**Autonomous stone floor polishing robot**

**Who needs it, and why**
- We sell floor-care machines from a catalogue to cleaning contractors, malls and hotels.
- They crystallise marble, granite and terrazzo at night by hand. They want a machine that does it alone and leaves an even gloss.

**Work**
- Polish at least 600 mm wide and 100 m² an hour in one pass.
- Take the 13 inch pads that the trade buys: 330 × 25 mm, centre hole 85 mm.
- Adjustable load, at least 250 N per pad throughout its life, and an even polish where the floor differs by 5 mm across the machine.
- Carry and dose 1.5 litres of mildly acidic crystalliser. A leak must not reach the electrics.

**Power and travel**
- 48 V supply, average draw up to 800 W, 7 hours of polishing on a charge.
- 0.8 m/s between areas; ramps to 2 degrees.

**Size and handling**
- Pass an 800 mm clear doorway; at most 950 mm long and 1,100 mm high.
- At most 250 kg with its battery.
- One person can push it with 300 N, also when it has no power.
- Four people can lift it without its battery. Any two may end up carrying it, with 840 N each.

**Safety and surroundings**
- Works indoors near people, stairs and glass, on wet floors with fine stone dust.
- Must stop for people and drops, and survive a 1,000 N knock in front.
- To be assessed to IEC 63327.

**Business**
- 300 a year.
- A premium product: reliability and quick service matter more than the last saving, but the volume won't repay large tooling.
- Processes and suppliers are open.

---

**How many pads, and who holds them straight**

The doorway and the pad size settle the layout. Three 330 mm pads abreast need 990 mm and won't pass an 800 mm door. A single 600 mm disc can't take the trade's 13 inch pads, and it twists the machine. With 500 N on it and a friction of 0.5, 500 × 0.5 × 0.2 m gives 50 N m of yaw. Over a track of 553 mm that is 90 N at each tyre, before any travel. So I take two pads, turning opposite ways, 346 mm apart. They cover 346 + 330 = 676 mm. The price is a 16 mm strip between them that one pass leaves, so the next pass must be shifted.

At 0.05 m/s, 0.676 m gives 122 m² an hour. The pads hang between two driven wheels behind and one twin-wheel caster in front. Three points of support always stand on an uneven floor; a second caster would lift a wheel.

**A soft push on a hard floor**

Each pad works at about 305 N. The pad's mean friction radius is 116 mm, so a friction of 0.3 asks for 305 × 0.3 × 0.116 = 10.6 N m, and 0.5 asks for 17.7. A 1,000 W motor gives 3.2 N m; through a 6:1 planetary reducer that is about 18 N m. Direct drive would need a far larger motor at 200 rpm, so the reducer stays.

A self-locking actuator that pressed the head down directly would turn every tile edge into a jump in load. Dead weight alone couldn't be adjusted. I put springs between. The actuator moves an aluminium crosshead on two hardened 25.4 mm posts. One pair of springs above it carries part of the head, and one pair below presses the head down. All four are 5.9 N/mm, so each millimetre of float changes a pad's load by 2 × 5.9 = 11.8 N. With the head estimated at 67 kg, a pad bears 165 N where the float begins, 305 N after 12 mm and about 480 N at the end switch, 27 mm on. Raising the head takes about 660 N of the actuator's 2,000, and the screw holds it without power.

A steel rocker joins the posts' feet, and the carrier plate rocks on its pin by 1.5 degrees each way. That is 346 × tan 1.5° = 9 mm from pad to pad. A bronze gimbal ring lets each disc tilt 3 degrees more and lie flat. The posts run in four bushes in one aluminium block, bored in one set-up. It is bolted down only near its middle, so the welded deck can't bend it.

Each spindle is C45 in two 6205 bearings, with its seats ground between centres. The turned aluminium housing also centres the reducer.

**Wheels with everything inside**

Geared motors inboard would take the space of the wheel mounts, the cables and the brake release. I use hub motors in 200 mm wheels, 12 N m each, or 240 N at the floor. A 2 degree ramp takes 208 × 9.81 × 0.035 = 71 N, and rolling at 2% another 41 N. Bearings stand on both sides of the tyre's middle. If the two wheels carried the whole 208 kg, each hollow C45 axle would see 1,020 N × 42.5 mm / 926 mm³ = 47 MPa at its clamp. Spring-applied brakes of 20 N m sit in the hubs. One lever under the tail frees both, and a hex key winds the head up, so a dead robot can be pushed away.

The caster's steel post ends 40 mm above the floor, and a 3 mm EPDM flap goes on down to 11 mm. Steel that low would ground on a sill.

**Frame, skin and acid**

Three hundred a year suits laser, press brake, lathe and mill. A moulded body would need large tools, and it would still need a frame. The deck is a 6.35 mm S235 pan with posts of square tube welded on. The cabinet is 1.5 mm DC01, folded into a few large panels, then seam-welded and powder-coated. Its flat facets follow from the brake. The guards are bent steel tube. Only the door pull, camera housing and board cover are printed in PA12, since their shapes would otherwise need moulds.

The 1.5 litre tank, the pump and the hoses stand in a welded stainless tray. It holds 347 × 167 × 33.5 mm = 1.9 litres, more than the tank, and drains through the deck. The hoses stay over it, and the boards sit above on a tray of their own. Rubber collars round the spindle housings and foam along the deck's front and sides keep spray out. Filters sit on both fan intakes.

**Energy and leads**

At 200 rpm and 10.6 N m, two pads take 445 W, or about 545 W from the battery. With 140 W for the rest, a 48 V, 100 Ah battery lasts 4,800 / 685 = 7.0 hours. The drives hold the peak to 73 A behind a 100 A fuse. Pad motor cables arch over as loops, with slack for the full 100 mm lift. The other forward leads cross the lift on a steel bridge. Each wheel's cable leaves through its hollow axle.

**Stopping before it matters**

From 0.8 m/s, with 0.1 s of delay and 2 degrees downhill, the brakes leave 400 − 71 = 329 N on 208 kg. That is 1.58 m/s², so it stops in 0.08 + 0.20 = 0.28 m. I plan on 310 mm, in case it comes out 20 kg heavier. The safety lidar watches 500 mm ahead, and the middle drop sensors see the floor 334 mm ahead of the caster. Once something enters the field, speed falls to 0.06 m/s. The bumper gives 8.6 mm, and from that speed the robot needs 8.3 with the switch's travel. The 0.3 mm left hang on the 0.1 s of delay, so the bumper must get more travel. A safety relay cuts the drives, whatever the computer does.

**Building and serving it**

The chassis is welded and coated first. The guide block and actuator go on, then the head rises through the deck from below. Posts, reducers, springs and motors follow from above, then the discs from below. Wheels, caster, battery, dosing and electronics come next. The cabinet is lowered over everything, and the guards go on last. In service, the battery slides out behind a screwed cover, the side hatches come off their magnets, the front door reaches the tank, and the filter caps pull off by hand.

**Where it stands against the brief**

The model that follows doesn't have the changes asked for above and below yet; those to the drop sensors, the front sonar, the bumper and the battery hold up its release.

- Width 676 mm and 122 m² an hour: met for a single pass, less the strip named above. If every strip must be covered at once, overlapping passes average (676 + 330) / 2 = 503 mm, or about 90 m² an hour, which misses the 100. The robot must then polish at 0.057 m/s, still under the bumper's 0.06, for 0.503 × 0.057 × 3,600 = 103 m² an hour. That leaves only 3% for turns and steering errors, so the area per hour is to be tested, and the gloss at that speed and in the overlaps. Only staggered pads would close the strip in one pass, so I ask the buyer whether the next pass may do it.
- Standard pads: met, with a 330 mm hook face and an 86 mm spigot that the 85 mm hole is pushed over. Pad load: 305 N at work. When a pad has worn to 6 mm, 8 mm of float remain and give 165 + 8 × 11.8 = 259 N, only 9 N above the target, so this is to be tested. Floor difference: 9 mm of travel for 5; the even share is to be tested.
- 1.5 litres: met, with 127 × 87 × 153 mm = 1.69 in the tank, less its rounded edges. Leak containment: met by volume, as the tank's foot takes 0.37 of the tray's 1.94 litres and leaves 1.57; the tray's welds and nozzle seals are to be tested with water.
- 48 V and 800 W: met at 200 rpm and a friction of 0.3, with 685 W; a mean of 0.36 would use up the 800, so it must be measured. Seven hours: 7.0 by calculation at those 685 W, with no reserve, so to be tested; at a steady 800 W it is 6 hours. The battery must grow to at least 800 × 7 / 48 = 117 Ah of usable charge; its room in the bay and its extra mass have to be worked out.
- 0.8 m/s and 2 degrees: met by calculation, with 460 degrees a second at the wheels for 0.80 m/s, and 112 of 240 N on the ramp.
- Size: met, 709 of 800 mm wide over the rails, 831 of 950 long over bumper and rear guard, 961 of 1,100 high at the handles. The rails keep the pads 16 mm from a wall.
- Mass: met on a budget of 208 of 250 kg, to be weighed.
- 300 N push: met by calculation for the effort, 41 N on the level and 112 N up the ramp with the brakes freed. A handle leg sees at most 300 × 136 / 996 = 41 MPa. The thin shoulder under its base is to be tested.
- Lifting: two people would bear 168 × 9.81 / 2 = 824 of 840 N each. That is too close before weighing, and whatever exceeds 171 kg must come off. Each grip puts 840 N × 41 mm = 34 N m into a 6.35 mm bar behind the wall. The 1.5 mm wall and its welds are my main doubt, to be load-tested before anyone lifts it.
- 1,000 N in front: the worst arm, with the blow at a corner, sees 190 of 235 MPa. Met for bending of the tubes; the dent that the stop screw may leave in the arm, and the socket's wall, are to be tested.
- People, drops and IEC 63327: to be tested. The margin at a stair edge is only 334 − 310 = 24 mm, and that holds only if the tyres don't slip on wet stone. The front drop sensors must be moved to see, past chin and bumper, as far as the stopping distance measured on wet stone, 2 degrees downhill, plus a reserve. The lidar's field must be at least as long. Glass isn't covered yet: the lidar can look through it, and the front sonar reports only to the motion board. A front sonar on the safety relay must slow the robot more than 310 mm ahead.
- Cost: not costed. The large panels need their edges brushed by hand.

Other points stay open. The front foam seal is squeezed by only 2.4 of 56 mm, so its tightness needs a spray test. The fans' G3 mats hold coarse dust; a finer mat must be chosen if fine stone dust gets through to the boards. The lift's driver chip relies on short strokes, and its temperature must be measured. The 75 mm caster wheels are small for square thresholds, which I haven't rated; the highest that they cross must be measured. The antenna stands 34 mm proud of the hood, a little below the handles.

design.py (build123d, millimetres) builds the pieces and their assembly, and ends with product, the parts list, where each made piece names the folder of its shop programs. Its other words: bodies: what moves as one, the first standing still; joins: how the copies of a body hold; joints: a tree, each at 0 in the pose drawn; after: joints that move first; stops: copies that meet at the end of a range; couples: gears, screws, belts and cables; rolls: how it runs on the floor; springs: their two ends; cables: drawn only; order: each copy with the way it comes from, and how far; show: about six seconds of the product at work; along: threaded on before the wire is fixed; bends: pressed aside as the other moves; yearly: how many are made in a year; spec: the ratings, loads, sizes and flows of such a product; turn: leaves its place by turning; drives: what moves each axis; tools: tool points with their payload; unit: two parts of one bought reducer or screw. Part 1 of 5:

FILE: design.py
"""Autonomous stone floor polishing robot. The drive axle lies on x, the front faces -y, and the head is raised."""

import functools
import math

from build123d import *


SIDES = (1, -1)  # the robot's left, then its right
BOTTOM = (Align.CENTER, Align.CENTER, Align.MIN)
LEAD_IN = 0.5
EDGE_BREAK = 0.3  # on cut edges that a hand meets
CLEAR = {3: 3.4, 4: 4.5, 5: 5.5, 6: 6.6, 8: 9, 10: 11, 12: 13.5}  # ISO 273 clearance holes
WIDE_HOLE, WASHER = 8, 1.6  # under an M6 washer, where two weldments meet
FOOT_WASHER, RAIL_WASHER = 2.5, 2  # M12 and M10
PIN_PRESS, PIN_SLIP = 0.03, 0.03  # reamed so much under or over a dowel


def tan(degrees):
    return math.tan(math.radians(degrees))


# Stock
SKIN, SHEET, STRIP, PLATE, DECK_T, HEAVY = 1.52, 1.9, 3.04, 4.76, 6.35, 9.53
SKIN_R, SHEET_R, STRIP_R, DECK_R, HEAVY_R = 2, 2, 3, 8, 15  # inside bend radii
SEAM_GAP, RELIEF = 0.05, 1
BIG_TUBE, SMALL_TUBE, TUBE_WALL = 28.575, 25.4, 1.9
SQUARE, SQUARE_WALL = 25.4, 1.9

# Cabinet
HALF, REAR_Y, SHOULDER_Z = 292, 168, 818
CHIN_Y, CREASE_Z, LEAN = -585, 283, 10.8
FRONT_HALF, CORNER_BACK = 194, 52
APEX_Z, BEVEL_END_Y = 701, -257
SKIRT_Z, REAR_SKIRT_Z = 185, 206
NOTCH = [(-456, 193), (-456, 264), (-48, 264), (-21, 234), (-21, REAR_SKIRT_Z)]  # y, z: the arch over the head
HOOD_HALF, HOOD_FOOT_HALF, HOOD_BROW_HALF, HOOD_KINK_Y = 215, 112, 99, -229
BROW_Z, CREST_Y, CREST_Z, CONSOLE_END_Z, HOOD_R = 880, -38, 917, 858, 6
LEDGE = 8  # of the shoulder under the hood
PANEL_GAP = 2
HATCH = [(-423, 600), (123, 600), (123, 799), (-255, 799), (-423, 698)]  # y, z
HATCH_LAP, HATCH_REBATE, HATCH_REAR_REBATE, STUD_HOLE = 8, 20, 8, 6.6
HATCH_PINS = [(-235, 612), (-235, 787)]  # they locate the hatch
HATCH_MAGNETS, MAGNET_NOSE = [(-400, 610), (-200, 610), (-200, 789), (-413, 680)], 13
TONGUE_Z, TONGUE_ANGLE, TONGUE_PLAY, HATCH_SWING = (645, 755), 12, 0.3, 1.8
SONAR, SONAR_Y, SONAR_Z, CHIN_SONAR_Z = (35, 21), (-488, 54), 336, 264
REAR_SONARS = [(-120, 228), (120, 228)]  # across the back, and z
MARKER_EYE, MARKER_EYE_Z, MARKER_LENS_V = 42, 231, 9
TAB_Y, TAB_X = -490, 256  # where the cabinet sits on the deck

# Front face: u across, v up its slope from the crease
DOOR_HALF, DOOR_V, DOOR_DEPTH = 177, (20, 483), 18
PIVOT_U, PIVOT_DEPTH, PIVOT_D, DOOR_SWING = -154, 9, 6, 118  # 30 degrees past the dead point, so its weight holds it open
PULL = [(120, 199), (144, 214), (144, 286), (120, 300)]
PULL_STUDS = [(130, 185), (130, 315)]
CATCH_U, CATCH_V = 160, 380
WINDOW_HALF, WINDOW_V = 57, (518, 573)
VISOR_HALF, VISOR_LENGTH, VISOR_ANGLE, VISOR_CHEEK = 58, 30, 36, 38
CAMERA, CAMERA_STUD_U, CAMERA_SCREW_U = (90, 25, 25), 70, 22.5

# Hood and back
STOP_AT, ANTENNA_AT, KEY_AT = (190, -55), (-78, -58), (168, 125)  # x, y
RESET_AT = (-KEY_AT[0], KEY_AT[1])
PANEL_HOLE, PANEL_KEY = 22.3, (3.2, 1.8)  # IEC 60947-5-1 control switches, with their key notch
SCREEN, SCREEN_AT, SCREEN_SCREWS = (178, 106), (0, 66), (196, 96)  # 7 inch
BAY_HALF, BAY_Z, COVER_LAP = 235, (298, 580), 22  # battery opening
FAN_X, FAN_Z, FAN, FAN_HOLES = 150, 762, 80, 71.5
FILTER, FILTER_T, FILTER_GUARD_T, FILTER_CATCH = 84, 6, 4, (2, 0.7)  # on each intake; the height and depth of the groove that its cap snaps into
ISOLATOR_X, CHARGE_X, SOCKET_HOLE = 45, -45, 30.4

# Handles, grips and guards
HANDLE_X, HANDLE_LEGS, HANDLE_KNEE_Z, HANDLE_SLOPE, HANDLE_END_Y, HANDLE_R = 268, (-61, 131), 959, 14, 166, 45
HANDLE_BOLTS = (-12, 89)
GRIP_X, GRIP_Z, GRIP_Y, GRIP_PITCH, GRIP_LENGTH, GRIP_D = 333, 580, (-336, 31), 104, 126, 25.4
GRIP_WASHER, GRIP_SOCKET, GRIP_TAP = 3, 9, 17
GRIP_PLATE_Z = (540, 591)
BUMPER_Y, BUMPER_Z, BUMPER_HALF, BUMPER_END_Y, BUMPER_R = -618, 112, 307, -468, 57
ARM_X, ARM_Y, ARM_R = 198, -478, 50
ARM_PIVOT_Z, ARM_PIVOT, ARM_STOP_Z, BUMPER_SWING = 272, (15.875, 38), 226, 3  # the bumper gives by 8.6 mm
ARM_SOCKET, ARM_WALL, ARM_SOCKET_Z, ARM_BOLT_PITCH = 50.8, 3, 212, (72, 40)
BUMPER_SLIDE = (ARM_SOCKET - 2 * ARM_WALL - ARM_PIVOT[1]) / 2  # to each side
SWITCH_BALL, SWITCH_OFFSET = 6, 8  # each switch bears on its arm so far outboard, so the two centre the bumper as a V does
ARM_STOP_GAP, ARM_STOP_L, WELD_NUT = 2.7, 30, (8, 14, 6.5)  # DIN 929 M8
BUMPER_SPRING, BUMPER_SPRING_FITTED = (16, 2, 2.5, 19), 15.7  # outside, wire, coils and free length: the pair yields to 30 N on the bumper
FOOT_BOLT = 28  # from the middle of the guard's tube
RAIL_X, RAIL_Z, RAIL_Y, RAIL_BOLT_Z = 340, 218, (-432, -56), 249
RAIL_R = 46  # the tightest bend that the tube bears
GUARD_X, GUARD_Y, GUARD_Z, GUARD_LEAN, GUARD_DROP, GUARD_R = 275, 149, 206, 23, 94, 40

# Chassis
DECK_Z, DECK_HALF, DECK_Y, DECK_LIP = 300, 284, (-530, REAR_Y - SKIN - SEAM_GAP), (38, 50)
DECK_UNDER = DECK_Z - DECK_T
BEAM_Y = (-375, -145)
POST_X, POST_Y = 256, (-170, 137)
TOP_RAIL_X, TOP_RAIL_Y = (241, 279), (-190, 156)
TOP_RAIL_Z = SHOULDER_Z - SKIN - HEAVY
TRAY_RAIL_Z = 610
REAR_SCREWS_X, REAR_SCREWS_Z = (-150, 150), 263
FOAM_Z, FOAM_T, FOAM_SQUEEZE = 274, 10, 1.2  # the seal between deck and cabinet is squeezed by so much on each side

# Wheels: w runs outward along the axle from the tyre's inner face
WHEEL_X, WHEEL_R, TYRE_W = 248, 100, 57
RIM_D, RIM_BORE, RIM_W, RIM_FLOOR, RIM_BOSS = 184, 160, 52, 8, 11
COVER_D, COVER_W, COVER_FLOOR = 160, 74, 64
RIM_SCREWS, RIM_PCD, HUB_SCREWS, HUB_PCD, HUB_CAP_D = 12, 174, 5, 77, 92
SCALLOP, TREAD_GROOVE = 19.05, 8  # beside each rim screw; from each face of the tyre
AXLE_D, AXLE_FLATS, AXLE_BORE, AXLE_END, FLATS_END = 25, 20, 14, -78, -14
AXLE_SHANK, SEAL_LAND, SEAL_LEAD = 23, 24.9, 20  # the shank clears the seal's lip, and the land, h11 behind a cone of so many degrees, clears the bearing
MAGNET_W, STATOR_BORE, STATOR_SEAT, SPIDER_W = (12, 42), 84, 28, (32, 44.5)  # the spider holds the brake clear of the winding heads
BRAKE_D, BRAKE_HUB_D, BRAKE_DISC_W, WAVE_H = 124, 86, (56.5, 59.5), 0.8
CABLE_Y, RELEASE_Y, RELEASE_HOLE = 2, -4.2, (0, -33)  # where the motor's cable and the brake's release cable lie, from the axle's middle
GUSSET_Y = 45
GUSSET = [(172, 110), (245, 110), (245, DECK_UNDER), (100, DECK_UNDER), (100, 210)]  # x, z
LUG_X, LUG_Z, LUG_BOLTS_X, LUG_BOLTS_Z = (182, 247), 194, (196, 233), 212
LUG_TAB_X, LUG_Y = (197, 232), (-GUSSET_Y - DECK_T / 2, GUSSET_Y + SKIN + DECK_T / 2)  # the rear lug leaves room for a shim
BLOCK_X, BLOCK_H, BLOCK_SLOT, BLOCK_BOLTS_X, BLOCK_BOLTS_Z, CLAMP_BOLT_Y = (170.5, 234), 50.8, 16, (184, 222), 126, 22
RELEASE_AT, RELEASE_SWING, RELEASE_FEET = (0, 105), 35, [(0, -42), (0, 34)]  # the lever that frees the brakes

# Caster
CASTER_Y, CASTER_TRAIL, CASTER_R, CASTER_Z = -545, 24, 37.5, 100
CASTER_HOLES = (104, 54)
CASTER_POST_Y, CASTER_POST_HALF, CASTER_POST_Z = -470, 62, 40  # the steel ends above the caster's axle
FLAP_Z = 11
FLAP_T, FLAP_LAP, FLAP_STRIP_W, FLAP_STUD_X, FLAP_STUD_L, FLAP_HOLE = 3, 20, 16, 45, 12, 6
SHELF_FRONT_Y, SHELF_TOP_Z, SHELF_BOLTS = -593, 215, [(x, z) for x in (-35, 35) for z in (190, 140)]
LIDAR_HALF, LIDAR_Y, LIDAR_Z, LIDAR_SCREWS = 44, (-590, -562, -528), (121, 149), [(-546, 137), (-546, 127)]  # above the bumper, and behind the shelf's edge
LIDAR_BRACKET_Y, LIDAR_BRACKET_Z, LIDAR_FEET = (-561, -508), 150, [(-20, -520), (20, -520)]

# Discs
PAD_X, PAD_Y, PAD_Z = 173, -256, 70
PAD_D, PAD_T, PAD_HOLE, HOOK_T = 330, 25, 85, 1.5  # 13 inch floor pad
RING_D, RING_BORE, RING_T, RING_EDGE = 334, 240, 25.4, 0.8
DRIVER_Z = PAD_Z + PAD_T + HOOK_T
DISC_Z = DRIVER_Z + 3 * RING_T
RING_BOLTS, RING_PCD, RING_DOWEL, DRIVER_FLOOR = 6, 288, 8, 8.4
YOKE_PILOT, YOKE_PCD = 86, 104
GIMBAL_Z, GIMBAL_D, GIMBAL_H, GIMBAL_PIN, TILT = 130, 56, 24, 10, 3
NOSE_D, NOSE_Z, SPINDLE_D, SLINGER_D, SLINGER_Z, SLINGER_T, CENTRING_T = 30, 116, 40, 70, 186, 6, 10

# Head
CARRIER_Z, CARRIER_HALF, CARRIER_W = 268, 237, 124
HOUSING_D, HOUSING_H, HOUSING_PILOT, HOUSING_PCD = 96, 90, 62, 80
SEAL_Z, BEARING_Z, SPINDLE_TOP_Z, SPINDLE_END = 263, (274, 323), 388, 20
REDUCER_Z, REDUCER_H, REDUCER_PILOT, REDUCTION = CARRIER_Z + HOUSING_H, 100, 60, 6
MOTOR_Z, MOTOR_H, MOTOR_FRAME, MOTOR_PILOT, MOTOR_PCD = REDUCER_Z + REDUCER_H, 160, 110, 95, 130
HEAD_WINDOW = 116
CARRIER_UNDER = CARRIER_Z - HEAVY
ROCK, ROCKER, ROCKER_PIN = 1.5, (190, 38.1, 25.4), 12  # the carrier rocks by so many degrees each way, so the pads share the load
ROCKER_Z = CARRIER_UNDER - ROCKER[0] / 2 * tan(ROCK)  # its top; its ends are the stops
ROCKER_PIN_Z = ROCKER_Z - ROCKER[2] / 2
ROCKER_LUG, ROCKER_BUSH, ROCKER_BOLT_X = (50, 19.05, 31.75), 14, 16
BUFFER, BUFFER_X, BUFFER_POCKET = (20, 12), 38, (22, 8)

# Lift
GUIDE_X, GUIDE_D, GUIDE_SEAT, BUSH_D, BUSH_L, BUSH_LIP = 70, 25.4, 2.5, 31.75, 25.4, 3.2
GUIDE_BLOCK, GUIDE_GAP, GUIDE_FLOOR, GUIDE_BOLT_PITCH, WIPER = (194, 63.5, 101.6), 86, 26, (66, 44), (41.275, 6.35)
CELL_Z, CELL_H, CELL_PCD, CLEVIS_H, ACTUATOR_L = DECK_Z + GUIDE_FLOOR, 25, 46, 22, 300
CROSSHEAD_Z, CROSSHEAD_H, LINER_D, LINER_LIP = CELL_Z + CELL_H + 2 * CLEVIS_H + ACTUATOR_L, 25, 28.575, 1.6
SPRING_D, SPRING_WIRE, SPRING_COILS, SPRING_FREE = 46, 4, 6, 97  # 5.9 N/mm; one pair lifts the head and one presses it down
SEAT_H, SEAT_NECK_H, FLOAT, LIFT_UP, STROKE = 8, 60, 30, 3, 100  # the end switch comes 3 mm before the float is used up
SPRING_FITTED, LIFTING_FITTED = SEAT_NECK_H + FLOAT, SEAT_NECK_H + LINER_LIP
SPRING_Z, LIFTING_Z = CROSSHEAD_Z - SPRING_FITTED, CROSSHEAD_Z + CROSSHEAD_H + LIFTING_FITTED  # the faces of the seats
GUIDE_TOP_Z = LIFTING_Z + SEAT_H

# Battery, dosing and electronics
BATTERY, BATTERY_Y = (450, 280, 260), -10
BATTERY_FRONT, BATTERY_REAR, BATTERY_TOP = BATTERY_Y - BATTERY[1] / 2, BATTERY_Y + BATTERY[1] / 2, DECK_Z + BATTERY[2]
STRAP_HALF, STRAP_PAD, STRAP_GAP = 60, (100, 20, 10), 7
BULKHEAD_BOLTS, STRAP_BOLTS = [(x, BATTERY_FRONT - 19) for x in (-180, 0, 180)], [(x, BATTERY_REAR + 13) for x in (-40, 40)]
TANK, TANK_AT, LANCE_X, FILLER_X = (130, 90, 160), (-85, -438), 30, -30  # 1.5 litres, and a tenth of air
PUMP_AT, PUMP_Z, NOZZLE_X, NOZZLE_Y, NOZZLE_SEAL = (100, -440), 370, 140, -503, (16, 2, 1.6)  # the seal's diameter, free and fitted thickness
DRIP_HALF, DRIP_Y, DRIP_H, DRIP_EAR, DRIP_SCREWS_Y = 175, (-535, -365), 35, 22, (-511, -400)  # the drip tray holds 1.9 litres
DRAIN_AT, DRAIN_D, DRAIN_WALL, DRAIN_Z, DRAIN_HOLE = (118, -485), 19.05, 1.5, 212, 28
DRIP_Z = DECK_Z + SKIN
DECK_GROMMETS = {"left wheel": (243, 0), "right wheel": (-243, 0), "front": (0, -345), "front box": (-29.5, -330), "field": (29.5, -330), "rear box": (-243, 108)}
UNDER_DECK = {"Sensor box-1": (0, -408), "Sensor box-2": (-95, 110)}
DROP_SENSOR, DROP_PITCH, DROP_DEPTH = (11, 32, 20), 25.4, 34  # the usual miniature block with two M3 holes; its window hangs so far under the deck
DROP_RAKES, DROP_FEET = (58, 37), [(22, -4), (22, 16)]  # from the plumb line, in front and behind
DROP_SENSORS = [(s * x, y, s * turn, rake) for x, y, turn, rake in (  # x, y, turn and rake
    (95, -440, 0, DROP_RAKES[0]),  # under the chin and over the bumper, to 334 ahead of the caster
    (234, -420, 16, DROP_RAKES[0]),  # 298 ahead of the caster and 44 outside the tyre
    (160, 95, 118, DROP_RAKES[1]),  # 187 behind the axle and 28 outside the tyre
) for s in SIDES]
TRAY_HALF, TRAY_Y, MOUNT_X, MOUNT_H = 236, (-180, 150), 224, 15
TRAY_Z = TRAY_RAIL_Z + MOUNT_H + DECK_T
BRIDGE_HALF, BRIDGE_Y, BRIDGE_Z, TIES_Y = 34, (-283, POST_Y[0] - SQUARE / 2), 742, (-210, -265)
BRIDGE_SCREWS = [(s * 20, TRAY_RAIL_Z - 16) for s in SIDES]  # x, z


def front_y(z):
    return CHIN_Y + (z - CREASE_Z) * tan(LEAN)


FRONT = Plane((0, CHIN_Y, CREASE_Z), x_dir=(1, 0, 0), z_dir=(0, -1, tan(LEAN)))
CHIN = Plane((0, CHIN_Y, 0), x_dir=(1, 0, 0), z_dir=(0, -1, 0))
BACK = Plane((0, REAR_Y, 0), x_dir=(-1, 0, 0), z_dir=(0, 1, 0))
ROOF = Plane((0, CREST_Y, CREST_Z), x_dir=(1, 0, 0), z_dir=(0, BROW_Z - CREST_Z, CREST_Y - front_y(BROW_Z)))
CONSOLE = Plane((0, CREST_Y, CREST_Z), x_dir=(1, 0, 0), z_dir=(0, CREST_Z - CONSOLE_END_Z, REAR_Y - CREST_Y))
VISOR = Plane(FRONT.location * Pos(0, WINDOW_V[1] + 2) * Rot(90 - VISOR_ANGLE, 0, 0))  # its z is the camera's line of sight


def on(plane, x, y):
    """The place on a sloping plane above x, y, facing out of it."""
    n, o = plane.z_dir, plane.origin
    return Plane((x, y, o.Z - (n.X * (x - o.X) + n.Y * (y - o.Y)) / n.Z), x_dir=plane.x_dir, z_dir=n).location


def circle_of(count, pcd, start=0):
    return [(pcd / 2 * math.cos(a), pcd / 2 * math.sin(a)) for a in (math.radians(start + 360 * k / count) for k in range(count))]


def corners(across, along):
    return [(sx * across / 2, sy * along / 2) for sx in SIDES for sy in SIDES]


def flipped(points):
    return [(-x, y, z) for x, y, z in points]


def both_halves(points):
    return points + flipped(points)[::-1]


# ---------------------------------------------------------------- features


def edges_of(points):
    return list(zip(points, points[1:] + points[:1]))


def oriented(points, inside):
    """A facet's corners, counter-clockwise from outside, and its outward normal."""
    points = [Vector(*p) for p in points]
    normal = sum((a.cross(b) for a, b in edges_of(points)), Vector()).normalized()
    return (points, normal) if normal.dot(points[0] - Vector(*inside)) > 0 else (points[::-1], -normal)


def borders(a, b, points):
    """Whether the edge a to b runs along an edge of that facet."""
    middle = (a + b) / 2
    return any((middle - p).length + (q - middle).length < (q - p).length + 1e-4 and (b - a).normalized().cross((q - p).normalized()).length < 1e-3 for p, q in edges_of(points))


def folded(facets, t, r, inside, welded_to=()):
    """Sheet metal from its outer facets: the first is the base and the others are flanges bent from it.
    Where a facet meets another flange, or one of welded_to, it is set back to leave a corner seam."""
    own = [oriented(f, inside) for f in facets]
    every = own + [oriented(f, inside) for f in welded_to]
    outlines, ends, solids = [], {}, []
    for i, (points, normal) in enumerate(own):
        lines = []
        for a, b in edges_of(points):
            j = next((j for j, (other, _) in enumerate(every) if j != i and borders(a, b, other)), None)
            half = 0 if j is None else tan(normal.get_angle(every[j][1]) / 2)
            bend = j is not None and j < len(own) and 0 in (i, j)
            inward = normal.cross(b - a).normalized()
            lines.append((a + inward * ((r + t) * half if bend else t * half + SEAM_GAP * bool(half)), (b - a).normalized(), inward, j if bend else None))
        outlines.append([p + way * ((q - p).dot(inward) / way.dot(inward)) for (p, way, _, _), (q, _, inward, _) in edges_of(lines[-1:] + lines[:-1])])
        ends.update({(i, line[3]): edge for line, edge in zip(lines, edges_of(outlines[i]))})
    bends = [ends[0, j] for j in range(1, len(own))]
    blunt = [b for a, b in bends for c, d in bends if b == c and (b - a).get_angle(d - c) < 45]  # two bends that run into each other get a relief
    for j in range(1, len(own)):
        (a, b), (c, d), n, m = ends[0, j], ends[j, 0], own[0][1], own[j][1]
        way = (b - a).normalized()
        start, end = max(RELIEF * (a in blunt), (d - a).dot(way)), min((b - a).length - RELIEF * (b in blunt), (c - a).dot(way))
        if r > 2 * t:  # a wide bend would bulge into the seam at its end
            start, end = start + RELIEF / 2, end - RELIEF / 2
        for corner, tip, reach, step in ((a, d, start, 1), (b, c, end, -1)):
            if corner in blunt:
                i = outlines[j].index(tip)
                seam = (outlines[j][(i + step) % len(outlines[j])] - tip).normalized()
                outlines[j][i:i + 1] = [tip + way * (reach - (tip - a).dot(way)), tip + seam * 3 * RELIEF][::step]
        centre = a + way * start - n * (r + t)
        arcs = [Edge.make_three_point_arc(*(centre + v * radius for v in (n, (n + m).normalized(), m))) for radius in (r, r + t)]
        sector = Wire([*arcs, *(Edge.make_line(centre + v * r, centre + v * (r + t)) for v in (n, m))])
        solids.append(Solid.extrude(Face(sector), way * (end - start)))
    base, *flanges = (Solid.extrude(Face(Wire.make_polygon(points)), -normal * t) for points, (_, normal) in zip(outlines, own))
    return base.fuse(*flanges, *solids, tol=1e-5).clean() if flanges else base


def strip(points, t, r):
    """The section of a bent strip: its middle runs through points, and r is the inside radius of its bends."""
    points = [Vector(*p) for p in points]
    ways = [(b - a).normalized() for a, b in zip(points, points[1:])]
    left = [Vector(-w.Y, w.X) for w in ways]
    mitres = [left[0], *((a + b) / (1 + a.dot(b)) for a, b in zip(left, left[1:])), left[-1]]
    with BuildSketch() as s:
        with BuildLine():
            Polyline(*(p + m * t / 2 for p, m in zip(points, mitres)), *(p - m * t / 2 for p, m in zip(points[::-1], mitres[::-1])), close=True)
        make_face()
        for p, m, a, b in zip(points[1:], mitres[1:], ways, ways[1:]):
            inner = m * math.copysign(t / 2, a.cross(b).Z)
            fillet(s.vertices().sort_by_distance(p - inner)[0], r + t)
            fillet(s.vertices().sort_by_distance(p + inner)[0], r)
    return s.sketch


def outline(points, r=0):
    """A flat outline with its corners rounded."""
    with BuildSketch() as s:
        area = sum(a[0] * b[1] - a[1] * b[0] for a, b in edges_of(list(points)))
        Polygon(*(points if area > 0 else points[::-1]), align=None)
        if r:
            fillet(s.vertices(), r)
    return s.sketch


def grown(points, by):
    """A counter-clockwise outline moved outward."""
    points = [Vector(*p) for p in points]
    out = [Vector((b - a).Y, -(b - a).X).normalized() for a, b in edges_of(points)]
    return [tuple(p + (m + n) * by / (1 + m.dot(n)))[:2] for p, m, n in zip(points, out[-1:] + out[:-1], out)]


def span(across, along):
    """The corners of a rectangle from its two ranges."""
    return [(across[0], along[0]), (across[1], along[0]), (across[1], along[1]), (across[0], along[1])]


def turned(profile):
    """A body of revolution about z from its profile of diameters and heights."""
    with BuildPart() as p:
        with BuildSketch(Plane.XZ):
            add(outline([(d / 2, z) for d, z in profile]))
        revolve(axis=Axis.Z)
    return p.part


def bent_tube(points, d, r, wall=TUBE_WALL):
    with BuildPart() as p:
        with BuildLine() as path:
            FilletPolyline(*points, radius=r)
        with BuildSketch(Plane(points[0], z_dir=Vector(*points[1]) - Vector(*points[0]))):
            Circle(d / 2)
            Circle(d / 2 - wall, mode=Mode.SUBTRACT)
        sweep(path=path.wire())
    return p.part


def holes(plane, places, d, depth):
    """Drills into the part that is being built, from plane against its normal."""
    with Locations(*(plane.location * Pos(*p) for p in places)):
        Cylinder(d / 2, depth, align=(Align.CENTER, Align.CENTER, Align.MAX), mode=Mode.SUBTRACT)


def blind_holes(plane, places, d, depth):
    """The same, ending in the point of a 118 degree drill."""
    with Locations(*(plane.location * Pos(*p) for p in places)):
        add(turned([(0, 0), (d, 0), (d, -depth), (0, -depth - 0.3 * d)]), mode=Mode.SUBTRACT)


def keyed_holes(plane, places, d):
    """Holes in the skin for panel devices, each with a notch against turning."""
    with BuildSketch() as s:
        Circle(d / 2)
        Rectangle(PANEL_KEY[0], d / 2 + PANEL_KEY[1], align=(Align.CENTER, Align.MIN))
    for place in places:
        extrude(plane.location * Pos(*place) * s.sketch, -SKIN, mode=Mode.SUBTRACT)


def lead_ins(z, places, d):
    """Chamfers the mouths of upright bores."""
    with Locations(*((x, y, z) for x, y in places)):
        Cone(d / 2, d / 2 + LEAD_IN, LEAD_IN, align=(Align.CENTER, Align.CENTER, Align.MAX), mode=Mode.SUBTRACT)


def rod(d, z0, z1, at=(0, 0), mode=Mode.ADD):
    """Adds an upright cylinder to the part that is being built, or takes it away."""
    with Locations((*at, z0)):
        Cylinder(d / 2, z1 - z0, align=BOTTOM, mode=mode)


def block(x, y, z, mode=Mode.ADD):
    """The same for a box between three ranges."""
    with Locations((x[0], y[0], z[0])):
        Box(x[1] - x[0], y[1] - y[0], z[1] - z[0], align=(Align.MIN,) * 3, mode=mode)


def ring(bore, d, z0, z1):
    return turned([(bore, z0), (d, z0), (d, z1), (bore, z1)])


# ---------------------------------------------------------------- cabinet

INSIDE = (0, -150, 600)
CHIN_HALF = FRONT_HALF + (CHIN_Y - front_y(SKIRT_Z)) * (HALF - FRONT_HALF) / CORNER_BACK
CREASE_END = (FRONT_HALF, CHIN_Y, CREASE_Z)
CHIN_END = (CHIN_HALF, CHIN_Y, SKIRT_Z)
SKIRT_END = (HALF, front_y(SKIRT_Z) + CORNER_BACK, SKIRT_Z)
APEX = (HALF, front_y(APEX_Z) + CORNER_BACK, APEX_Z)
SHOULDER_TIP = (FRONT_HALF, front_y(SHOULDER_Z), SHOULDER_Z)
BEVEL_END = (HALF, BEVEL_END_Y, SHOULDER_Z)
SHOULDER_END = (HALF, REAR_Y, SHOULDER_Z)
HOOD_FOOT = (HOOD_FOOT_HALF, front_y(SHOULDER_Z), SHOULDER_Z)
BROW = (HOOD_BROW_HALF, front_y(BROW_Z), BROW_Z)
KINK_FOOT = (HOOD_HALF, HOOD_KINK_Y, SHOULDER_Z)
CREST = (HOOD_HALF, CREST_Y, CREST_Z)
CONSOLE_END = (HOOD_HALF, REAR_Y, CONSOLE_END_Z)
HOOD_END = (HOOD_HALF, REAR_Y, SHOULDER_Z)
CHEEK = Plane(HOOD_FOOT, z_dir=(Vector(KINK_FOOT) - Vector(HOOD_FOOT)).cross(Vector(BROW) - Vector(HOOD_FOOT)))
KINK = tuple(Axis(CREST, ROOF.y_dir).intersect(CHEEK))


def raised(foot, top):
    """The foot of a leaning hood edge, lifted so that the sheet's inner corner rests on the shoulder."""
    return tuple(Vector(foot) + (Vector(top) - Vector(foot)) * (SKIN * CHEEK.z_dir.Z / (top[2] - foot[2])))


FRONT_FACET = both_halves([CREASE_END, SHOULDER_TIP, HOOD_FOOT, BROW])
CHIN_FACET = both_halves([CHIN_END, CREASE_END])
CORNER_FACET = [CREASE_END, CHIN_END, SKIRT_END, APEX, SHOULDER_TIP]
SIDE_FACET = [SKIRT_END, *((HALF, y, z) for y, z in NOTCH), (HALF, REAR_Y, REAR_SKIRT_Z), SHOULDER_END, BEVEL_END, APEX]
BEVEL_FACET = [APEX, BEVEL_END, SHOULDER_TIP]
SHOULDER_FACET = [SHOULDER_TIP, BEVEL_END, SHOULDER_END, *((x, y, SHOULDER_Z) for x,
    y in ((HOOD_HALF - LEDGE, REAR_Y), (HOOD_HALF - LEDGE, HOOD_KINK_Y), (HOOD_FOOT_HALF - 2, HOOD_FOOT[1] + 2 * LEDGE))), HOOD_FOOT]
ROOF_FACET = both_halves([BROW, KINK, CREST])
CONSOLE_FACET = both_halves([CREST, CONSOLE_END])
CHEEK_FACET = [raised(HOOD_FOOT, BROW), raised(KINK_FOOT, KINK), KINK, BROW]
HOOD_SIDE_FACET = [KINK_FOOT, HOOD_END, CONSOLE_END, CREST, KINK]
REAR_FACET = both_halves([(HALF, REAR_Y, REAR_SKIRT_Z), SHOULDER_END, HOOD_END, CONSOLE_END])
PAIRED_FACETS = [CORNER_FACET, SIDE_FACET, BEVEL_FACET, SHOULDER_FACET, CHEEK_FACET, HOOD_SIDE_FACET]
FACETS = [FRONT_FACET, CHIN_FACET, ROOF_FACET, CONSOLE_FACET, REAR_FACET, *PAIRED_FACETS, *map(flipped, PAIRED_FACETS)]
WALL = Plane.YZ.offset(HALF)
GRIP_HOLES = [(y + s * GRIP_PITCH / 2, GRIP_Z) for y in GRIP_Y for s in SIDES]


def shell(*facets, r=SKIN_R):
    return folded(facets, SKIN, r, INSIDE, [f for f in FACETS if f not in facets])


def make_front_shell():
    with BuildPart() as p:
        add(shell(FRONT_FACET, CHIN_FACET, CORNER_FACET, flipped(CORNER_FACET)))
        with BuildSketch(FRONT):
            add(outline(grown(span((-DOOR_HALF, DOOR_HALF), DOOR_V), PANEL_GAP / 2), 1))
            add(outline(span((-WINDOW_HALF + SKIN, WINDOW_HALF - SKIN), WINDOW_V), 1))
        with BuildSketch(CHIN):
            with Locations((0, CHIN_SONAR_Z)):
                SlotOverall(SONAR[0] - 4, SONAR[1] - 4)
            with Locations((0, MARKER_EYE_Z)):
                RectangleRounded(MARKER_EYE - 4, MARKER_EYE - 4, 1)
        extrude(amount=-SKIN, mode=Mode.SUBTRACT)
    return p.part


@functools.cache
def make_left_wall():
    with BuildPart() as p:
        add(shell(SIDE_FACET, SHOULDER_FACET, BEVEL_FACET))
        with BuildSketch(WALL):
            add(outline(grown(HATCH, PANEL_GAP / 2), 1))
            with Locations(*((y, SONAR_Z) for y in SONAR_Y)):
                SlotOverall(SONAR[0] - 4, SONAR[1] - 4)
        extrude(amount=-SKIN, mode=Mode.SUBTRACT)
        holes(WALL, GRIP_HOLES, CLEAR[6], SKIN)
        holes(Plane.XY.offset(SHOULDER_Z), [(HANDLE_X, y) for y in HANDLE_BOLTS], CLEAR[10], SKIN)
    return p.part


def make_right_wall():
    with BuildPart() as p:
        add(mirror(make_left_wall(), Plane.YZ, mode=Mode.PRIVATE))
    return p.part


def make_hood():
    with BuildPart() as p:
        add(shell(ROOF_FACET, CONSOLE_FACET, CHEEK_FACET, flipped(CHEEK_FACET), HOOD_SIDE_FACET, flipped(HOOD_SIDE_FACET), r=HOOD_R))
        keyed_holes(Plane(on(ROOF, *STOP_AT)), [(0, 0)], PANEL_HOLE)
        holes(Plane(on(ROOF, *ANTENNA_AT)), [(0, 0)], CLEAR[8], SKIN)
        for place in (KEY_AT, RESET_AT):
            keyed_holes(Plane(on(CONSOLE, *place)), [(0, 0)], PANEL_HOLE)
        screen = Plane(on(CONSOLE, *SCREEN_AT))
        holes(screen, corners(*SCREEN_SCREWS), CLEAR[4], SKIN)
        with BuildSketch(screen):
            RectangleRounded(*SCREEN, 3)
        extrude(amount=-SKIN, mode=Mode.SUBTRACT)
    return p.part


COVER_SCREWS = [(s * (BAY_HALF + COVER_LAP / 2), z) for s in SIDES for z in (BAY_Z[0] + 20, sum(BAY_Z) / 2, BAY_Z[1] - 20)]
FAN_SCREWS = [(s * FAN_X + x, FAN_Z + z) for s in SIDES for x, z in corners(FAN_HOLES, FAN_HOLES)]


def make_rear_wall():
    with BuildPart() as p:
        add(shell(REAR_FACET))
        with BuildSketch(BACK):
            add(outline(span((-BAY_HALF, BAY_HALF), BAY_Z), 6))
            with Locations(*REAR_SONARS):
                SlotOverall(SONAR[0] - 4, SONAR[1] - 4)
            for row in range(-4, 5):  # fan grilles
                with Locations(*((s * FAN_X, FAN_Z + 8 * row) for s in SIDES)):
                    SlotOverall(round(2 * math.sqrt(38**2 - (8 * row) ** 2)), 5)
        extrude(amount=-SKIN, mode=Mode.SUBTRACT)
        holes(BACK, COVER_SCREWS, 6.4, SKIN)  # for M5 clinch nuts
        holes(BACK, FAN_SCREWS, CLEAR[4], SKIN)
        keyed_holes(BACK, [(-x, FAN_Z) for x in (ISOLATOR_X, CHARGE_X)], SOCKET_HOLE)
        holes(BACK, [(x, REAR_SCREWS_Z) for x in REAR_SCREWS_X], WIDE_HOLE, SKIN)
    return p.part


VENT_Z = BAY_Z[1] - 50


def make_rear_cover():
    """Closes the battery opening. The air that the fans draw in through their filters leaves by these slots, and so keeps dust out of them"""
    with BuildPart() as p:
        with BuildSketch():
            add(outline(grown(span((-BAY_HALF, BAY_HALF), BAY_Z), COVER_LAP), 8))
            with Locations((0, VENT_Z)), GridLocations(110, 14, 3, 4):
                SlotOverall(90, 6, mode=Mode.SUBTRACT)
        extrude(amount=SKIN)
        holes(Plane.XY.offset(SKIN), COVER_SCREWS, CLEAR[5], SKIN)
    return p.part


def make_hatch():
    with BuildPart() as p:
        extrude(outline(grown(HATCH, -PANEL_GAP / 2), 1), SKIN)
    return p.part


HATCH_REAR_Y = HATCH[1][0]


def make_hatch_tongue():
    """Spot-welded to a hatch, it wedges behind the frame's rear edge; -x is inward from the hatch's inner face"""
    knee = HATCH_REAR_Y - HATCH_REAR_REBATE - (SKIN + TONGUE_PLAY) / tan(TONGUE_ANGLE)
    with BuildPart() as p:
        with BuildSketch():
            add(strip([(-SKIN / 2, knee - 25), (-SKIN / 2, knee), (-SKIN / 2 - 16 * tan(TONGUE_ANGLE), knee + 16)], SKIN, SKIN_R))
        extrude(amount=15, both=True)
    return p.part


def make_hatch_frame():
    """The rebate behind a hatch, spot-welded to the wall"""
    with BuildPart() as p:
        with BuildSketch():
            add(outline(grown(HATCH, HATCH_LAP), 4))
            add(outline([(y + (HATCH_REBATE - HATCH_REAR_REBATE) * (y > 0), z) for y, z in grown(HATCH, -HATCH_REBATE)], 8), mode=Mode.SUBTRACT)
        extrude(amount=SKIN)
        holes(Plane.XY.offset(SKIN), HATCH_PINS, STUD_HOLE, SKIN)
        holes(Plane.XY.offset(SKIN), HATCH_MAGNETS, MAGNET_NOSE + 0.3, SKIN)
    return p.part


def make_hatch_magnet():
    """Its nose reaches through the frame. A hatch opens to a push on its front end, from the open door"""
    return turned([(0, -SKIN), (MAGNET_NOSE, -SKIN), (MAGNET_NOSE, 0), (18, 0), (18, 5), (0, 5)])


def make_cabinet_tab():
    with BuildPart() as p:
        extrude(outline(span((TAB_X - 12, HALF - SKIN), (-15, 15)), 1), DECK_T)
        holes(Plane.XY.offset(DECK_T), [(TAB_X, 0)], 6, DECK_T)
    return p.part


def make_visor():
    """On the front face, with its root at the origin."""
    tip = (-VISOR_LENGTH * math.cos(math.radians(VISOR_ANGLE)), VISOR_LENGTH * math.sin(math.radians(VISOR_ANGLE)))
    root = (-SKIN / tan(VISOR_ANGLE) * math.cos(math.radians(VISOR_ANGLE)), SKIN * math.cos(math.radians(VISOR_ANGLE)))
    cheek = [(VISOR_HALF, *root), (VISOR_HALF, *tip), (VISOR_HALF, -VISOR_CHEEK, 0), (VISOR_HALF, root[0] - 6, 0)]
    with BuildPart() as p:
        add(folded([both_halves(cheek[:2]), cheek, flipped(cheek)], SKIN, SKIN, (0, -30, 0)))
    return p.part


DOOR_OUTLINE = grown(span((-DOOR_HALF, DOOR_HALF), DOOR_V), -PANEL_GAP / 2)
DOOR_EDGES_V = (DOOR_OUTLINE[0][1], DOOR_OUTLINE[2][1])


def make_door():
    """A pan on the front face, with a pivot hole in its top and bottom flanges."""
    flanges = [[(*a, 0), (*b, 0), (*b, -DOOR_DEPTH), (*a, -DOOR_DEPTH)] for a, b in edges_of(DOOR_OUTLINE)]
    with BuildPart() as p:
        add(folded([[(*a, 0) for a in DOOR_OUTLINE], *flanges], SKIN, SKIN, (0, DOOR_V[1] / 2, -DOOR_DEPTH)))
        extrude(outline(PULL, 1), -SKIN, mode=Mode.SUBTRACT)
        holes(Plane.XZ, [(PIVOT_U, -PIVOT_DEPTH)], PIVOT_D + 0.3, DOOR_V[1])
    return p.part


def make_door_pull():
    """A finger cup behind the door, undercut toward the door's edge."""
    room = [(u + 8 * (u > PULL[0][0]), v) for u, v in grown(PULL, 0.5)]
    with BuildPart() as p:
        extrude(outline(span((PULL[0][0] - 6, PULL[1][0] + 14), (PULL_STUDS[0][1] - 8, PULL_STUDS[1][1] + 8)), 5), -3)
        extrude(outline(grown(room, 2), 3), -22)
        extrude(outline(room, 1), -20, mode=Mode.SUBTRACT)
        holes(Plane.XY, PULL_STUDS, STUD_HOLE, 3)
    return p.part


def door_stop():
    """Where the stop pin stands, from the pivot: the open door's edge flange rests on it."""
    a = math.radians(DOOR_SWING)
    u, n = DOOR_OUTLINE[0][0] - PIVOT_U + SKIN / 2, PIVOT_DEPTH - DOOR_DEPTH - PIVOT_D / 2
    return (u * math.cos(a) - n * math.sin(a), u * math.sin(a) + n * math.cos(a))


def make_hinge_lug():
    """Pivot at the origin; it is welded across the front shell's corner fold, which takes the open door's leverage"""
    fold = math.degrees(math.atan2(CORNER_BACK * math.cos(math.radians(LEAN)), HALF - FRONT_HALF))
    crease, right, back = (-FRONT_HALF - PIVOT_U + SKIN * tan(fold / 2), PIVOT_DEPTH - SKIN), door_stop()[0] + 9, door_stop()[1] - 9
    tail = (crease[0] - 40, crease[1] - 40 * tan(fold))
    with BuildPart() as p:
        extrude(outline([(right, back), (right, crease[1]), crease, tail, (tail[0], back)], 3), PLATE)
        holes(Plane.XY.offset(PLATE), [(0, 0), door_stop()], PIVOT_D - PIN_PRESS, PLATE)
    return p.part


CATCH_DEPTH, CATCH_SCREWS = 26, [(0, -15), (0, 15)]


def make_catch_bracket():
    """A Z behind the door's free edge"""
    web = DOOR_HALF + 3
    with BuildPart() as p:
        with BuildSketch(Plane.XZ):
            add(strip([(FRONT_HALF - 2, -1.5 * SKIN), (web, -1.5 * SKIN), (web, -CATCH_DEPTH - SKIN / 2), (CATCH_U - 10, -CATCH_DEPTH - SKIN / 2)], SKIN, SKIN))
        extrude(amount=26, both=True)
        holes(Plane.XY.offset(-CATCH_DEPTH), [(CATCH_U, v) for _, v in CATCH_SCREWS], CLEAR[4], SKIN)
    return p.part


CAMERA_BACK, CAMERA_DROP = 4, 3 + CAMERA[1] / 2  # on the visor's plane


def make_camera_housing():
    """A black cup behind the window; the camera is screwed to its sloping back."""
    sight = Plane(FRONT.location.inverse() * VISOR.location)
    back = [tuple(sight.from_local_coords((0, y, CAMERA_BACK)))[1:] for y in (-37, 0)]
    room = [(WINDOW_V[0], back[1][1]), (WINDOW_V[0], -6), *back]
    with BuildPart() as p:
        with BuildSketch(Plane.XY.offset(-SKIN)):
            add(outline(span((-CAMERA_STUD_U - 8, CAMERA_STUD_U + 8), (WINDOW_V[0] - 6, WINDOW_V[1] + 6)), 5))
        extrude(amount=-3)
        extrude(Plane.YZ * outline(grown(room, 3)), WINDOW_HALF + 2, both=True)
        extrude(Plane.YZ * outline(room), WINDOW_HALF - 1, both=True, mode=Mode.SUBTRACT)
        split(bisect_by=Plane.XY.offset(-SKIN), keep=Keep.BOTTOM)
        holes(Plane.XY, [(s * CAMERA_STUD_U, sum(WINDOW_V) / 2) for s in SIDES], STUD_HOLE, 5)
        holes(sight.offset(CAMERA_BACK + 1), [(s * CAMERA_SCREW_U, -CAMERA_DROP) for s in SIDES], CLEAR[3], 5)
        holes(sight.offset(CAMERA_BACK + 1), [(0, -CAMERA_DROP)], 14, 5)
    return p.part


# ---------------------------------------------------------------- handles, grips and guards

HANDLE_FOOT_Z = SHOULDER_Z + PLATE


def handle_z(y):
    return HANDLE_KNEE_Z - (y - HANDLE_LEGS[0]) * tan(HANDLE_SLOPE)


HANDLE_PATH = [(0, HANDLE_LEGS[0], HANDLE_FOOT_Z), (0, HANDLE_LEGS[0], HANDLE_KNEE_Z), (0, HANDLE_END_Y, handle_z(HANDLE_END_Y))]
HANDLE_POST_H = handle_z(HANDLE_LEGS[1]) - HANDLE_FOOT_Z  # to the middle of the bow
COPE_D, COPE_LAND = 29, 5  # the ears of a coped tube end so far short of the other tube's middle
HANDLE_COPE_Z = HANDLE_POST_H + (COPE_D - BIG_TUBE) / 2  # the bow lies in the bottom of the saddle
ARM_COPE_Y = BUMPER_Y - (COPE_D - BIG_TUBE) / 2
BUMPER_PATH = both_halves([(BUMPER_HALF, BUMPER_END_Y, BUMPER_Z), (BUMPER_HALF, BUMPER_Y, BUMPER_Z)])
ARM_PATH = [(0, ARM_Y, ARM_PIVOT_Z + 13), (0, ARM_Y, BUMPER_Z), (0, BUMPER_Y + COPE_LAND + 3, BUMPER_Z)]
ARM_SOCKET_Y = ARM_Y + SMALL_TUBE / 2 + BUMPER_SPRING_FITTED + ARM_WALL - ARM_SOCKET / 2
RAIL_PATH = [(DECK_HALF + PLATE, RAIL_Y[0], RAIL_Z), (RAIL_X, RAIL_Y[0], RAIL_Z), (RAIL_X, RAIL_Y[1], RAIL_Z), (DECK_HALF + PLATE, RAIL_Y[1], RAIL_Z)]
GUARD_PATH = both_halves([(GUARD_X, 0, 0), (GUARD_X, 0, -GUARD_DROP)])
GUARD = Pos(0, GUARD_Y, GUARD_Z) * Rot(GUARD_LEAN, 0, 0)


def make_handle_bow():
    return bent_tube(HANDLE_PATH, BIG_TUBE, HANDLE_R)


def make_handle_post():
    """Mitred and coped to the bow."""
    bow = Plane((0, 0, HANDLE_COPE_Z), x_dir=(1, 0, 0), z_dir=(0, 1, -tan(HANDLE_SLOPE)))
    with BuildPart() as p:
        add(ring(BIG_TUBE - 2 * TUBE_WALL, BIG_TUBE, 0, HANDLE_POST_H + 5))
        split(bisect_by=Plane((0, 0, HANDLE_POST_H - COPE_LAND), z_dir=(0, tan(HANDLE_SLOPE), 1)), keep=Keep.BOTTOM)
        holes(bow.offset(BIG_TUBE), [(0, 0)], COPE_D, 2 * BIG_TUBE)
    return p.part


def make_handle_base():
    with BuildPart() as p:
        with BuildSketch():
            SlotCenterPoint((0, sum(HANDLE_LEGS) / 2), (0, HANDLE_LEGS[1]), BIG_TUBE + 8)
        extrude(amount=PLATE)
        holes(Plane.XY.offset(PLATE), [(0, y) for y in HANDLE_BOLTS], CLEAR[8], PLATE)
        holes(Plane.XY.offset(PLATE), [(0, y) for y in HANDLE_LEGS], 7, PLATE)  # vents for welding
    return p.part


GRIP_PLUG, GRIP_SPIGOT = (14, 1.5), 14
GRIP_POST_H = GRIP_X - GRIP_SOCKET - HALF - GRIP_WASHER
GRIP_POST = [(CLEAR[6], 0), (17, 0), (18, 0.5), (18, 10), (22, 13), (22, GRIP_POST_H - 6), (20, GRIP_POST_H - 4), (GRIP_SPIGOT - 0.1, GRIP_POST_H - 4),
             (GRIP_SPIGOT - 0.1, GRIP_POST_H - 0.4), (GRIP_SPIGOT - 0.9, GRIP_POST_H), (CLEAR[6], GRIP_POST_H)]
GRIP_END_R = 4

def make_grip_bar():
    """Along z; the posts enter from -x."""
    with BuildPart() as p:
        Cylinder(GRIP_D / 2, GRIP_LENGTH)
        fillet(p.edges().filter_by(GeomType.CIRCLE), GRIP_END_R)
        for s in SIDES:
            holes(Plane((0, 0, s * GRIP_LENGTH / 2), z_dir=(0, 0, s)), [(0, 0)], *GRIP_PLUG)
        seat, posts = Plane((-GRIP_SOCKET, 0, 0), x_dir=(0, 0, 1), z_dir=(-1, 0, 0)), [(s * GRIP_PITCH / 2, 0) for s in SIDES]
        holes(seat.offset(5), posts, GRIP_SPIGOT, 5)
        blind_holes(seat, posts, 6, GRIP_TAP)
    return p.part


def make_grip_post():
    return turned(GRIP_POST)


def make_grip_plate():
    """Carries both grips of a side; it is welded along the wall, from the front corner to the rear wall"""
    front = [(front_y(z) + CORNER_BACK + SKIN, z) for z in GRIP_PLATE_Z]
    with BuildPart() as p:
        extrude(outline([*front, *((REAR_Y - SKIN, z) for z in GRIP_PLATE_Z[::-1])]), DECK_T)
        holes(Plane.XY.offset(DECK_T), GRIP_HOLES, CLEAR[6], DECK_T)
    return p.part


def make_bumper():
    return bent_tube(BUMPER_PATH, BIG_TUBE, BUMPER_R)


def spacer(bore, d, length):
    return [(bore, 0), (d - 1, 0), (d, 0.5), (d, length - 0.5), (d - 1, length), (bore, length)]


ARM_PIVOT_HOLE, ARM_PIVOT_BORE, ARM_SOCKET_R = 16, 8.2, 6
ARM_FOOT_Z = DECK_UNDER - DECK_T


def make_bumper_arm():
    with BuildPart() as p:
        add(bent_tube(ARM_PATH, SMALL_TUBE, ARM_R))
        holes(Plane.YZ.offset(BIG_TUBE), [(ARM_COPE_Y, BUMPER_Z)], COPE_D, 2 * BIG_TUBE)  # coped to the bumper
        holes(Plane.YZ.offset(BIG_TUBE), [(ARM_Y, ARM_PIVOT_Z)], ARM_PIVOT_HOLE, 2 * BIG_TUBE)
    return p.part


def make_arm_pivot():
    """Welded through the top of an arm, it turns and slides on a greased bolt"""
    return turned(spacer(ARM_PIVOT_BORE, *ARM_PIVOT))


def make_arm_socket():
    """The spring holds the arm against the switch in its front wall. 30 N from ahead lift it off, as far as the screw in its rear wall; 110 N from the side slide the near arm off its switch.
    It is tapped for the switch of either side"""
    with BuildPart() as p:
        with BuildSketch(Plane.XY.offset(ARM_SOCKET_Z)):
            RectangleRounded(ARM_SOCKET, ARM_SOCKET, ARM_SOCKET_R)
            RectangleRounded(ARM_SOCKET - 2 * ARM_WALL, ARM_SOCKET - 2 * ARM_WALL, ARM_SOCKET_R - ARM_WALL, mode=Mode.SUBTRACT)
        extrude(amount=ARM_FOOT_Z - ARM_SOCKET_Z)
        holes(Plane.YZ.offset(ARM_SOCKET / 2), [(ARM_Y - ARM_SOCKET_Y, ARM_PIVOT_Z)], ARM_PIVOT_BORE, ARM_SOCKET)
        holes(Plane.XZ.offset(ARM_SOCKET / 2), [(s * SWITCH_OFFSET, ARM_STOP_Z) for s in SIDES], 10, ARM_WALL)
        holes(Plane.XZ.offset(ARM_WALL - ARM_SOCKET / 2), [(0, ARM_STOP_Z)], CLEAR[8], ARM_WALL)
    return p.part


def make_bumper_spring():
    d, wire, _, _ = BUMPER_SPRING
    return ring(d - 2 * wire, d, 0, BUMPER_SPRING_FITTED)


BUMPER_SWITCH_L, SWITCH_Y = 27, ARM_Y - math.sqrt(((SMALL_TUBE + SWITCH_BALL) / 2) ** 2 - SWITCH_OFFSET**2)


def make_bumper_switch():
    """A stop screw with a contact behind the ball in its tip, whose middle is the origin."""
    with BuildPart() as p:
        add(turned([(0, 1), (8, 1), (10, 2), (10, BUMPER_SWITCH_L - 6), (0, BUMPER_SWITCH_L - 6)]))
        Sphere(SWITCH_BALL / 2)
        with BuildSketch(Plane.XY.offset(BUMPER_SWITCH_L)):
            RegularPolygon(4, 6, major_radius=False)
        extrude(amount=-6)
    return p.part


def make_arm_foot():
    with BuildPart() as p:
        with BuildSketch():
            RectangleRounded(*(pitch + 24 for pitch in ARM_BOLT_PITCH), 8)
        extrude(amount=DECK_T)
        holes(Plane.XY.offset(DECK_T), corners(*ARM_BOLT_PITCH), CLEAR[6], DECK_T)
    return p.part


def make_side_rail():
    return bent_tube(RAIL_PATH, BIG_TUBE, RAIL_R)


RAIL_TAB_HALF = 18


def make_rail_tab():
    """The tube's middle is the origin."""
    with BuildPart() as p:
        extrude(outline(span((-RAIL_TAB_HALF, RAIL_TAB_HALF), (-RAIL_TAB_HALF, RAIL_BOLT_Z - RAIL_Z + 12)), 15), PLATE)
        holes(Plane.XY.offset(PLATE), [(0, RAIL_BOLT_Z - RAIL_Z)], CLEAR[10], PLATE)
        holes(Plane.XY.offset(PLATE), [(0, 0)], 7, PLATE)  # vent for welding
    return p.part


def make_rear_guard():
    return bent_tube(GUARD_PATH, SMALL_TUBE, GUARD_R)


HANGER_HALF, HANGER_BOLT = 35, 21
GUARD_BOLTS = [(0, -FOOT_BOLT), (-2 * HANGER_BOLT, -FOOT_BOLT)]


def make_guard_foot():
    """The tube's middle is the origin; turned over, it serves the other side."""
    with BuildPart() as p:
        extrude(outline(span((-HANGER_HALF - HANGER_BOLT, HANGER_HALF - HANGER_BOLT), (-FOOT_BOLT - 13, 15)), 5), DECK_T)
        holes(Plane.XY.offset(DECK_T), [(0, 0), *GUARD_BOLTS], CLEAR[8], DECK_T)
    return p.part


# ---------------------------------------------------------------- chassis

DECK = Plane.XY.offset(DECK_Z)
DECK_FLAT = DECK_HALF - DECK_R - DECK_T
POSTS = [(s * POST_X, y) for s in SIDES for y in POST_Y]
PADS = [(s * PAD_X, PAD_Y) for s in SIDES]
GUIDES = [(s * GUIDE_X, PAD_Y) for s in SIDES]
GUIDE_BOLTS = [(u, PAD_Y + v) for u, v in corners(*GUIDE_BOLT_PITCH)]
CELL_BOLTS = [(u, PAD_Y + v) for u, v in circle_of(4, CELL_PCD, 45)]
ARM_BOLTS = [(s * ARM_X + x, ARM_SOCKET_Y + y) for s in SIDES for x, y in corners(*ARM_BOLT_PITCH)]
RELEASE_BOLTS = [(RELEASE_AT[0] + u, RELEASE_AT[1] + v) for u, v in RELEASE_FEET]
BOX_FEET = [(-40.5, 0), (40.5, 0)]
SENSOR_SCREWS = [(x + u, y + v) for x, y in UNDER_DECK.values() for u, v in BOX_FEET]
DROP_MOUNTS = [Pos(x, y, DECK_UNDER) * Rot(0, 0, turn) for x, y, turn, _ in DROP_SENSORS]
DROP_SCREWS = [tuple((mount * Pos(*foot)).position)[:2] for mount in DROP_MOUNTS for foot in DROP_FEET]
DOSING_BOLTS = [(s * (DRIP_HALF + DRIP_EAR / 2), y) for s in SIDES for y in DRIP_SCREWS_Y]
NOZZLES = [(s * NOZZLE_X, NOZZLE_Y) for s in SIDES]
GROMMET_HOLE, DECK_CORNER = 18, DECK_R + DECK_T + 1


def make_deck():
    """A pan with its lips down; the ears of its side lips take the guard rails"""
    low, corner = DECK_Z - DECK_LIP[0], DECK_CORNER
    ears = [(y + e * half, z) for y in RAIL_Y for e, half, z in ((-1, 30, low), (-1, 18, RAIL_BOLT_Z - 15), (1, 18, RAIL_BOLT_Z - 15), (1, 30, low))]
    ends = (DECK_Y[0] + corner, DECK_Y[1] - corner)
    side = [(DECK_HALF, y, z) for y, z in [(ends[0], DECK_Z), (ends[0], low), *ears, (ends[1], low), (ends[1], DECK_Z)]]
    lips = [both_halves([(DECK_HALF - corner, y, DECK_Z), (DECK_HALF - corner, y, DECK_Z - lip)]) for y, lip in zip(DECK_Y, DECK_LIP)]
    with BuildPart() as p:
        add(folded([both_halves([(DECK_HALF, y, DECK_Z) for y in DECK_Y]), *lips, side, flipped(side)], DECK_T, DECK_R, (0, 0, 0)))
        with BuildSketch(DECK), Locations(*((s * sum(LUG_TAB_X) / 2, y) for s in SIDES for y in LUG_Y)):
            Rectangle(LUG_TAB_X[1] - LUG_TAB_X[0] + 0.3, DECK_T + 0.3)
        extrude(amount=-DECK_T, mode=Mode.SUBTRACT)
        holes(DECK, PADS, HEAD_WINDOW, DECK_T)
        holes(DECK, GUIDES, 44, DECK_T)  # the wipers are changed through them
        holes(DECK, GUIDE_BOLTS, CLEAR[8], DECK_T)
        holes(DECK, DECK_GROMMETS.values(), GROMMET_HOLE, DECK_T)
        holes(DECK, [*POSTS, *((s * TAB_X, TAB_Y) for s in SIDES)], WIDE_HOLE, DECK_T)  # vents of the posts; cabinet screws
        holes(DECK, SENSOR_SCREWS + DROP_SCREWS, 4, DECK_T)
        holes(DECK, DOSING_BOLTS, 5, DECK_T)
        holes(DECK, RELEASE_BOLTS + STRAP_BOLTS + BULKHEAD_BOLTS + ARM_BOLTS, 6, DECK_T)
        holes(DECK, NOZZLES, 10, DECK_T)
        holes(DECK, [DRAIN_AT], DRAIN_HOLE, DECK_T)
        holes(Plane.YZ.offset(DECK_HALF), [(y, RAIL_BOLT_Z) for y in RAIL_Y], CLEAR[10], 2 * DECK_HALF)
        holes(BACK, [(x, REAR_SCREWS_Z) for x in REAR_SCREWS_X], 6, 2 * DECK_T)
    return p.part


FOAM_X = HALF - SKIN + FOAM_SQUEEZE


def corner_plug(y, inward):
    """The edge of a seal where it fills the gap between two of the deck's lips, from the side lip to the one at y."""
    return [(DECK_HALF - DECK_T, y + inward * DECK_CORNER), (DECK_HALF - DECK_CORNER, y + inward * DECK_T), (DECK_HALF - DECK_CORNER, y + inward * FOAM_SQUEEZE)]


def make_front_seal():
    """Closed-cell foam on the deck's front lip; it closes the gap to the chin"""
    skin = SKIN - FOAM_SQUEEZE
    half = [(FRONT_HALF - 1, CHIN_Y + skin), (FOAM_X, front_y(FOAM_Z + FOAM_T) + CORNER_BACK + skin), (FOAM_X, DECK_Y[0] + DECK_CORNER), *corner_plug(DECK_Y[0], 1)]
    with BuildPart() as p:
        extrude(outline(half + [(-x, y) for x, y in half[::-1]]), FOAM_T)
    return p.part


def make_side_seal():
    """The same along a side lip; turned over, it serves the other side"""
    lip, front, rear = DECK_HALF - FOAM_SQUEEZE, DECK_Y[0] + DECK_CORNER, REAR_Y - SKIN + FOAM_SQUEEZE
    with BuildPart() as p:
        extrude(outline([(lip, DECK_Y[1] - DECK_CORNER), *corner_plug(DECK_Y[1], -1)[:2], (DECK_HALF - DECK_CORNER, rear), (FOAM_X, rear), (FOAM_X, front), (lip, front)]), FOAM_T)
    return p.part


def make_head_collar():
    """Buttons into the deck; its lip wipes the housing and the reducer, and follows them as the carrier rocks."""
    d = HEAD_WINDOW
    return turned([(d - 6, -DECK_T - 2), (d + 1, -DECK_T - 2), (d + 3, -DECK_T), (d, -DECK_T), (d, 0), (d + 12, 0), (d + 12, 3), (d - 2, 3), (HOUSING_D + 3, 18), (HOUSING_D - 0.6, 18),
                   (HOUSING_D - 0.6, 16), (d - 6, 2)])


SQUARE_R, POST_LENGTH, BEAM_LENGTH, TRAY_RAIL_LENGTH = 3, TOP_RAIL_Z - DECK_Z, 2 * round(DECK_FLAT - 1), 2 * POST_X - SQUARE


def square_tube(length):
    with BuildPart() as p:
        with BuildSketch():
            RectangleRounded(SQUARE, SQUARE, SQUARE_R)
            RectangleRounded(SQUARE - 2 * SQUARE_WALL, SQUARE - 2 * SQUARE_WALL, SQUARE_R - SQUARE_WALL, mode=Mode.SUBTRACT)
        extrude(amount=length)
    return p.part


def make_frame_post():
    return square_tube(POST_LENGTH)


def make_deck_beam():
    return square_tube(BEAM_LENGTH)
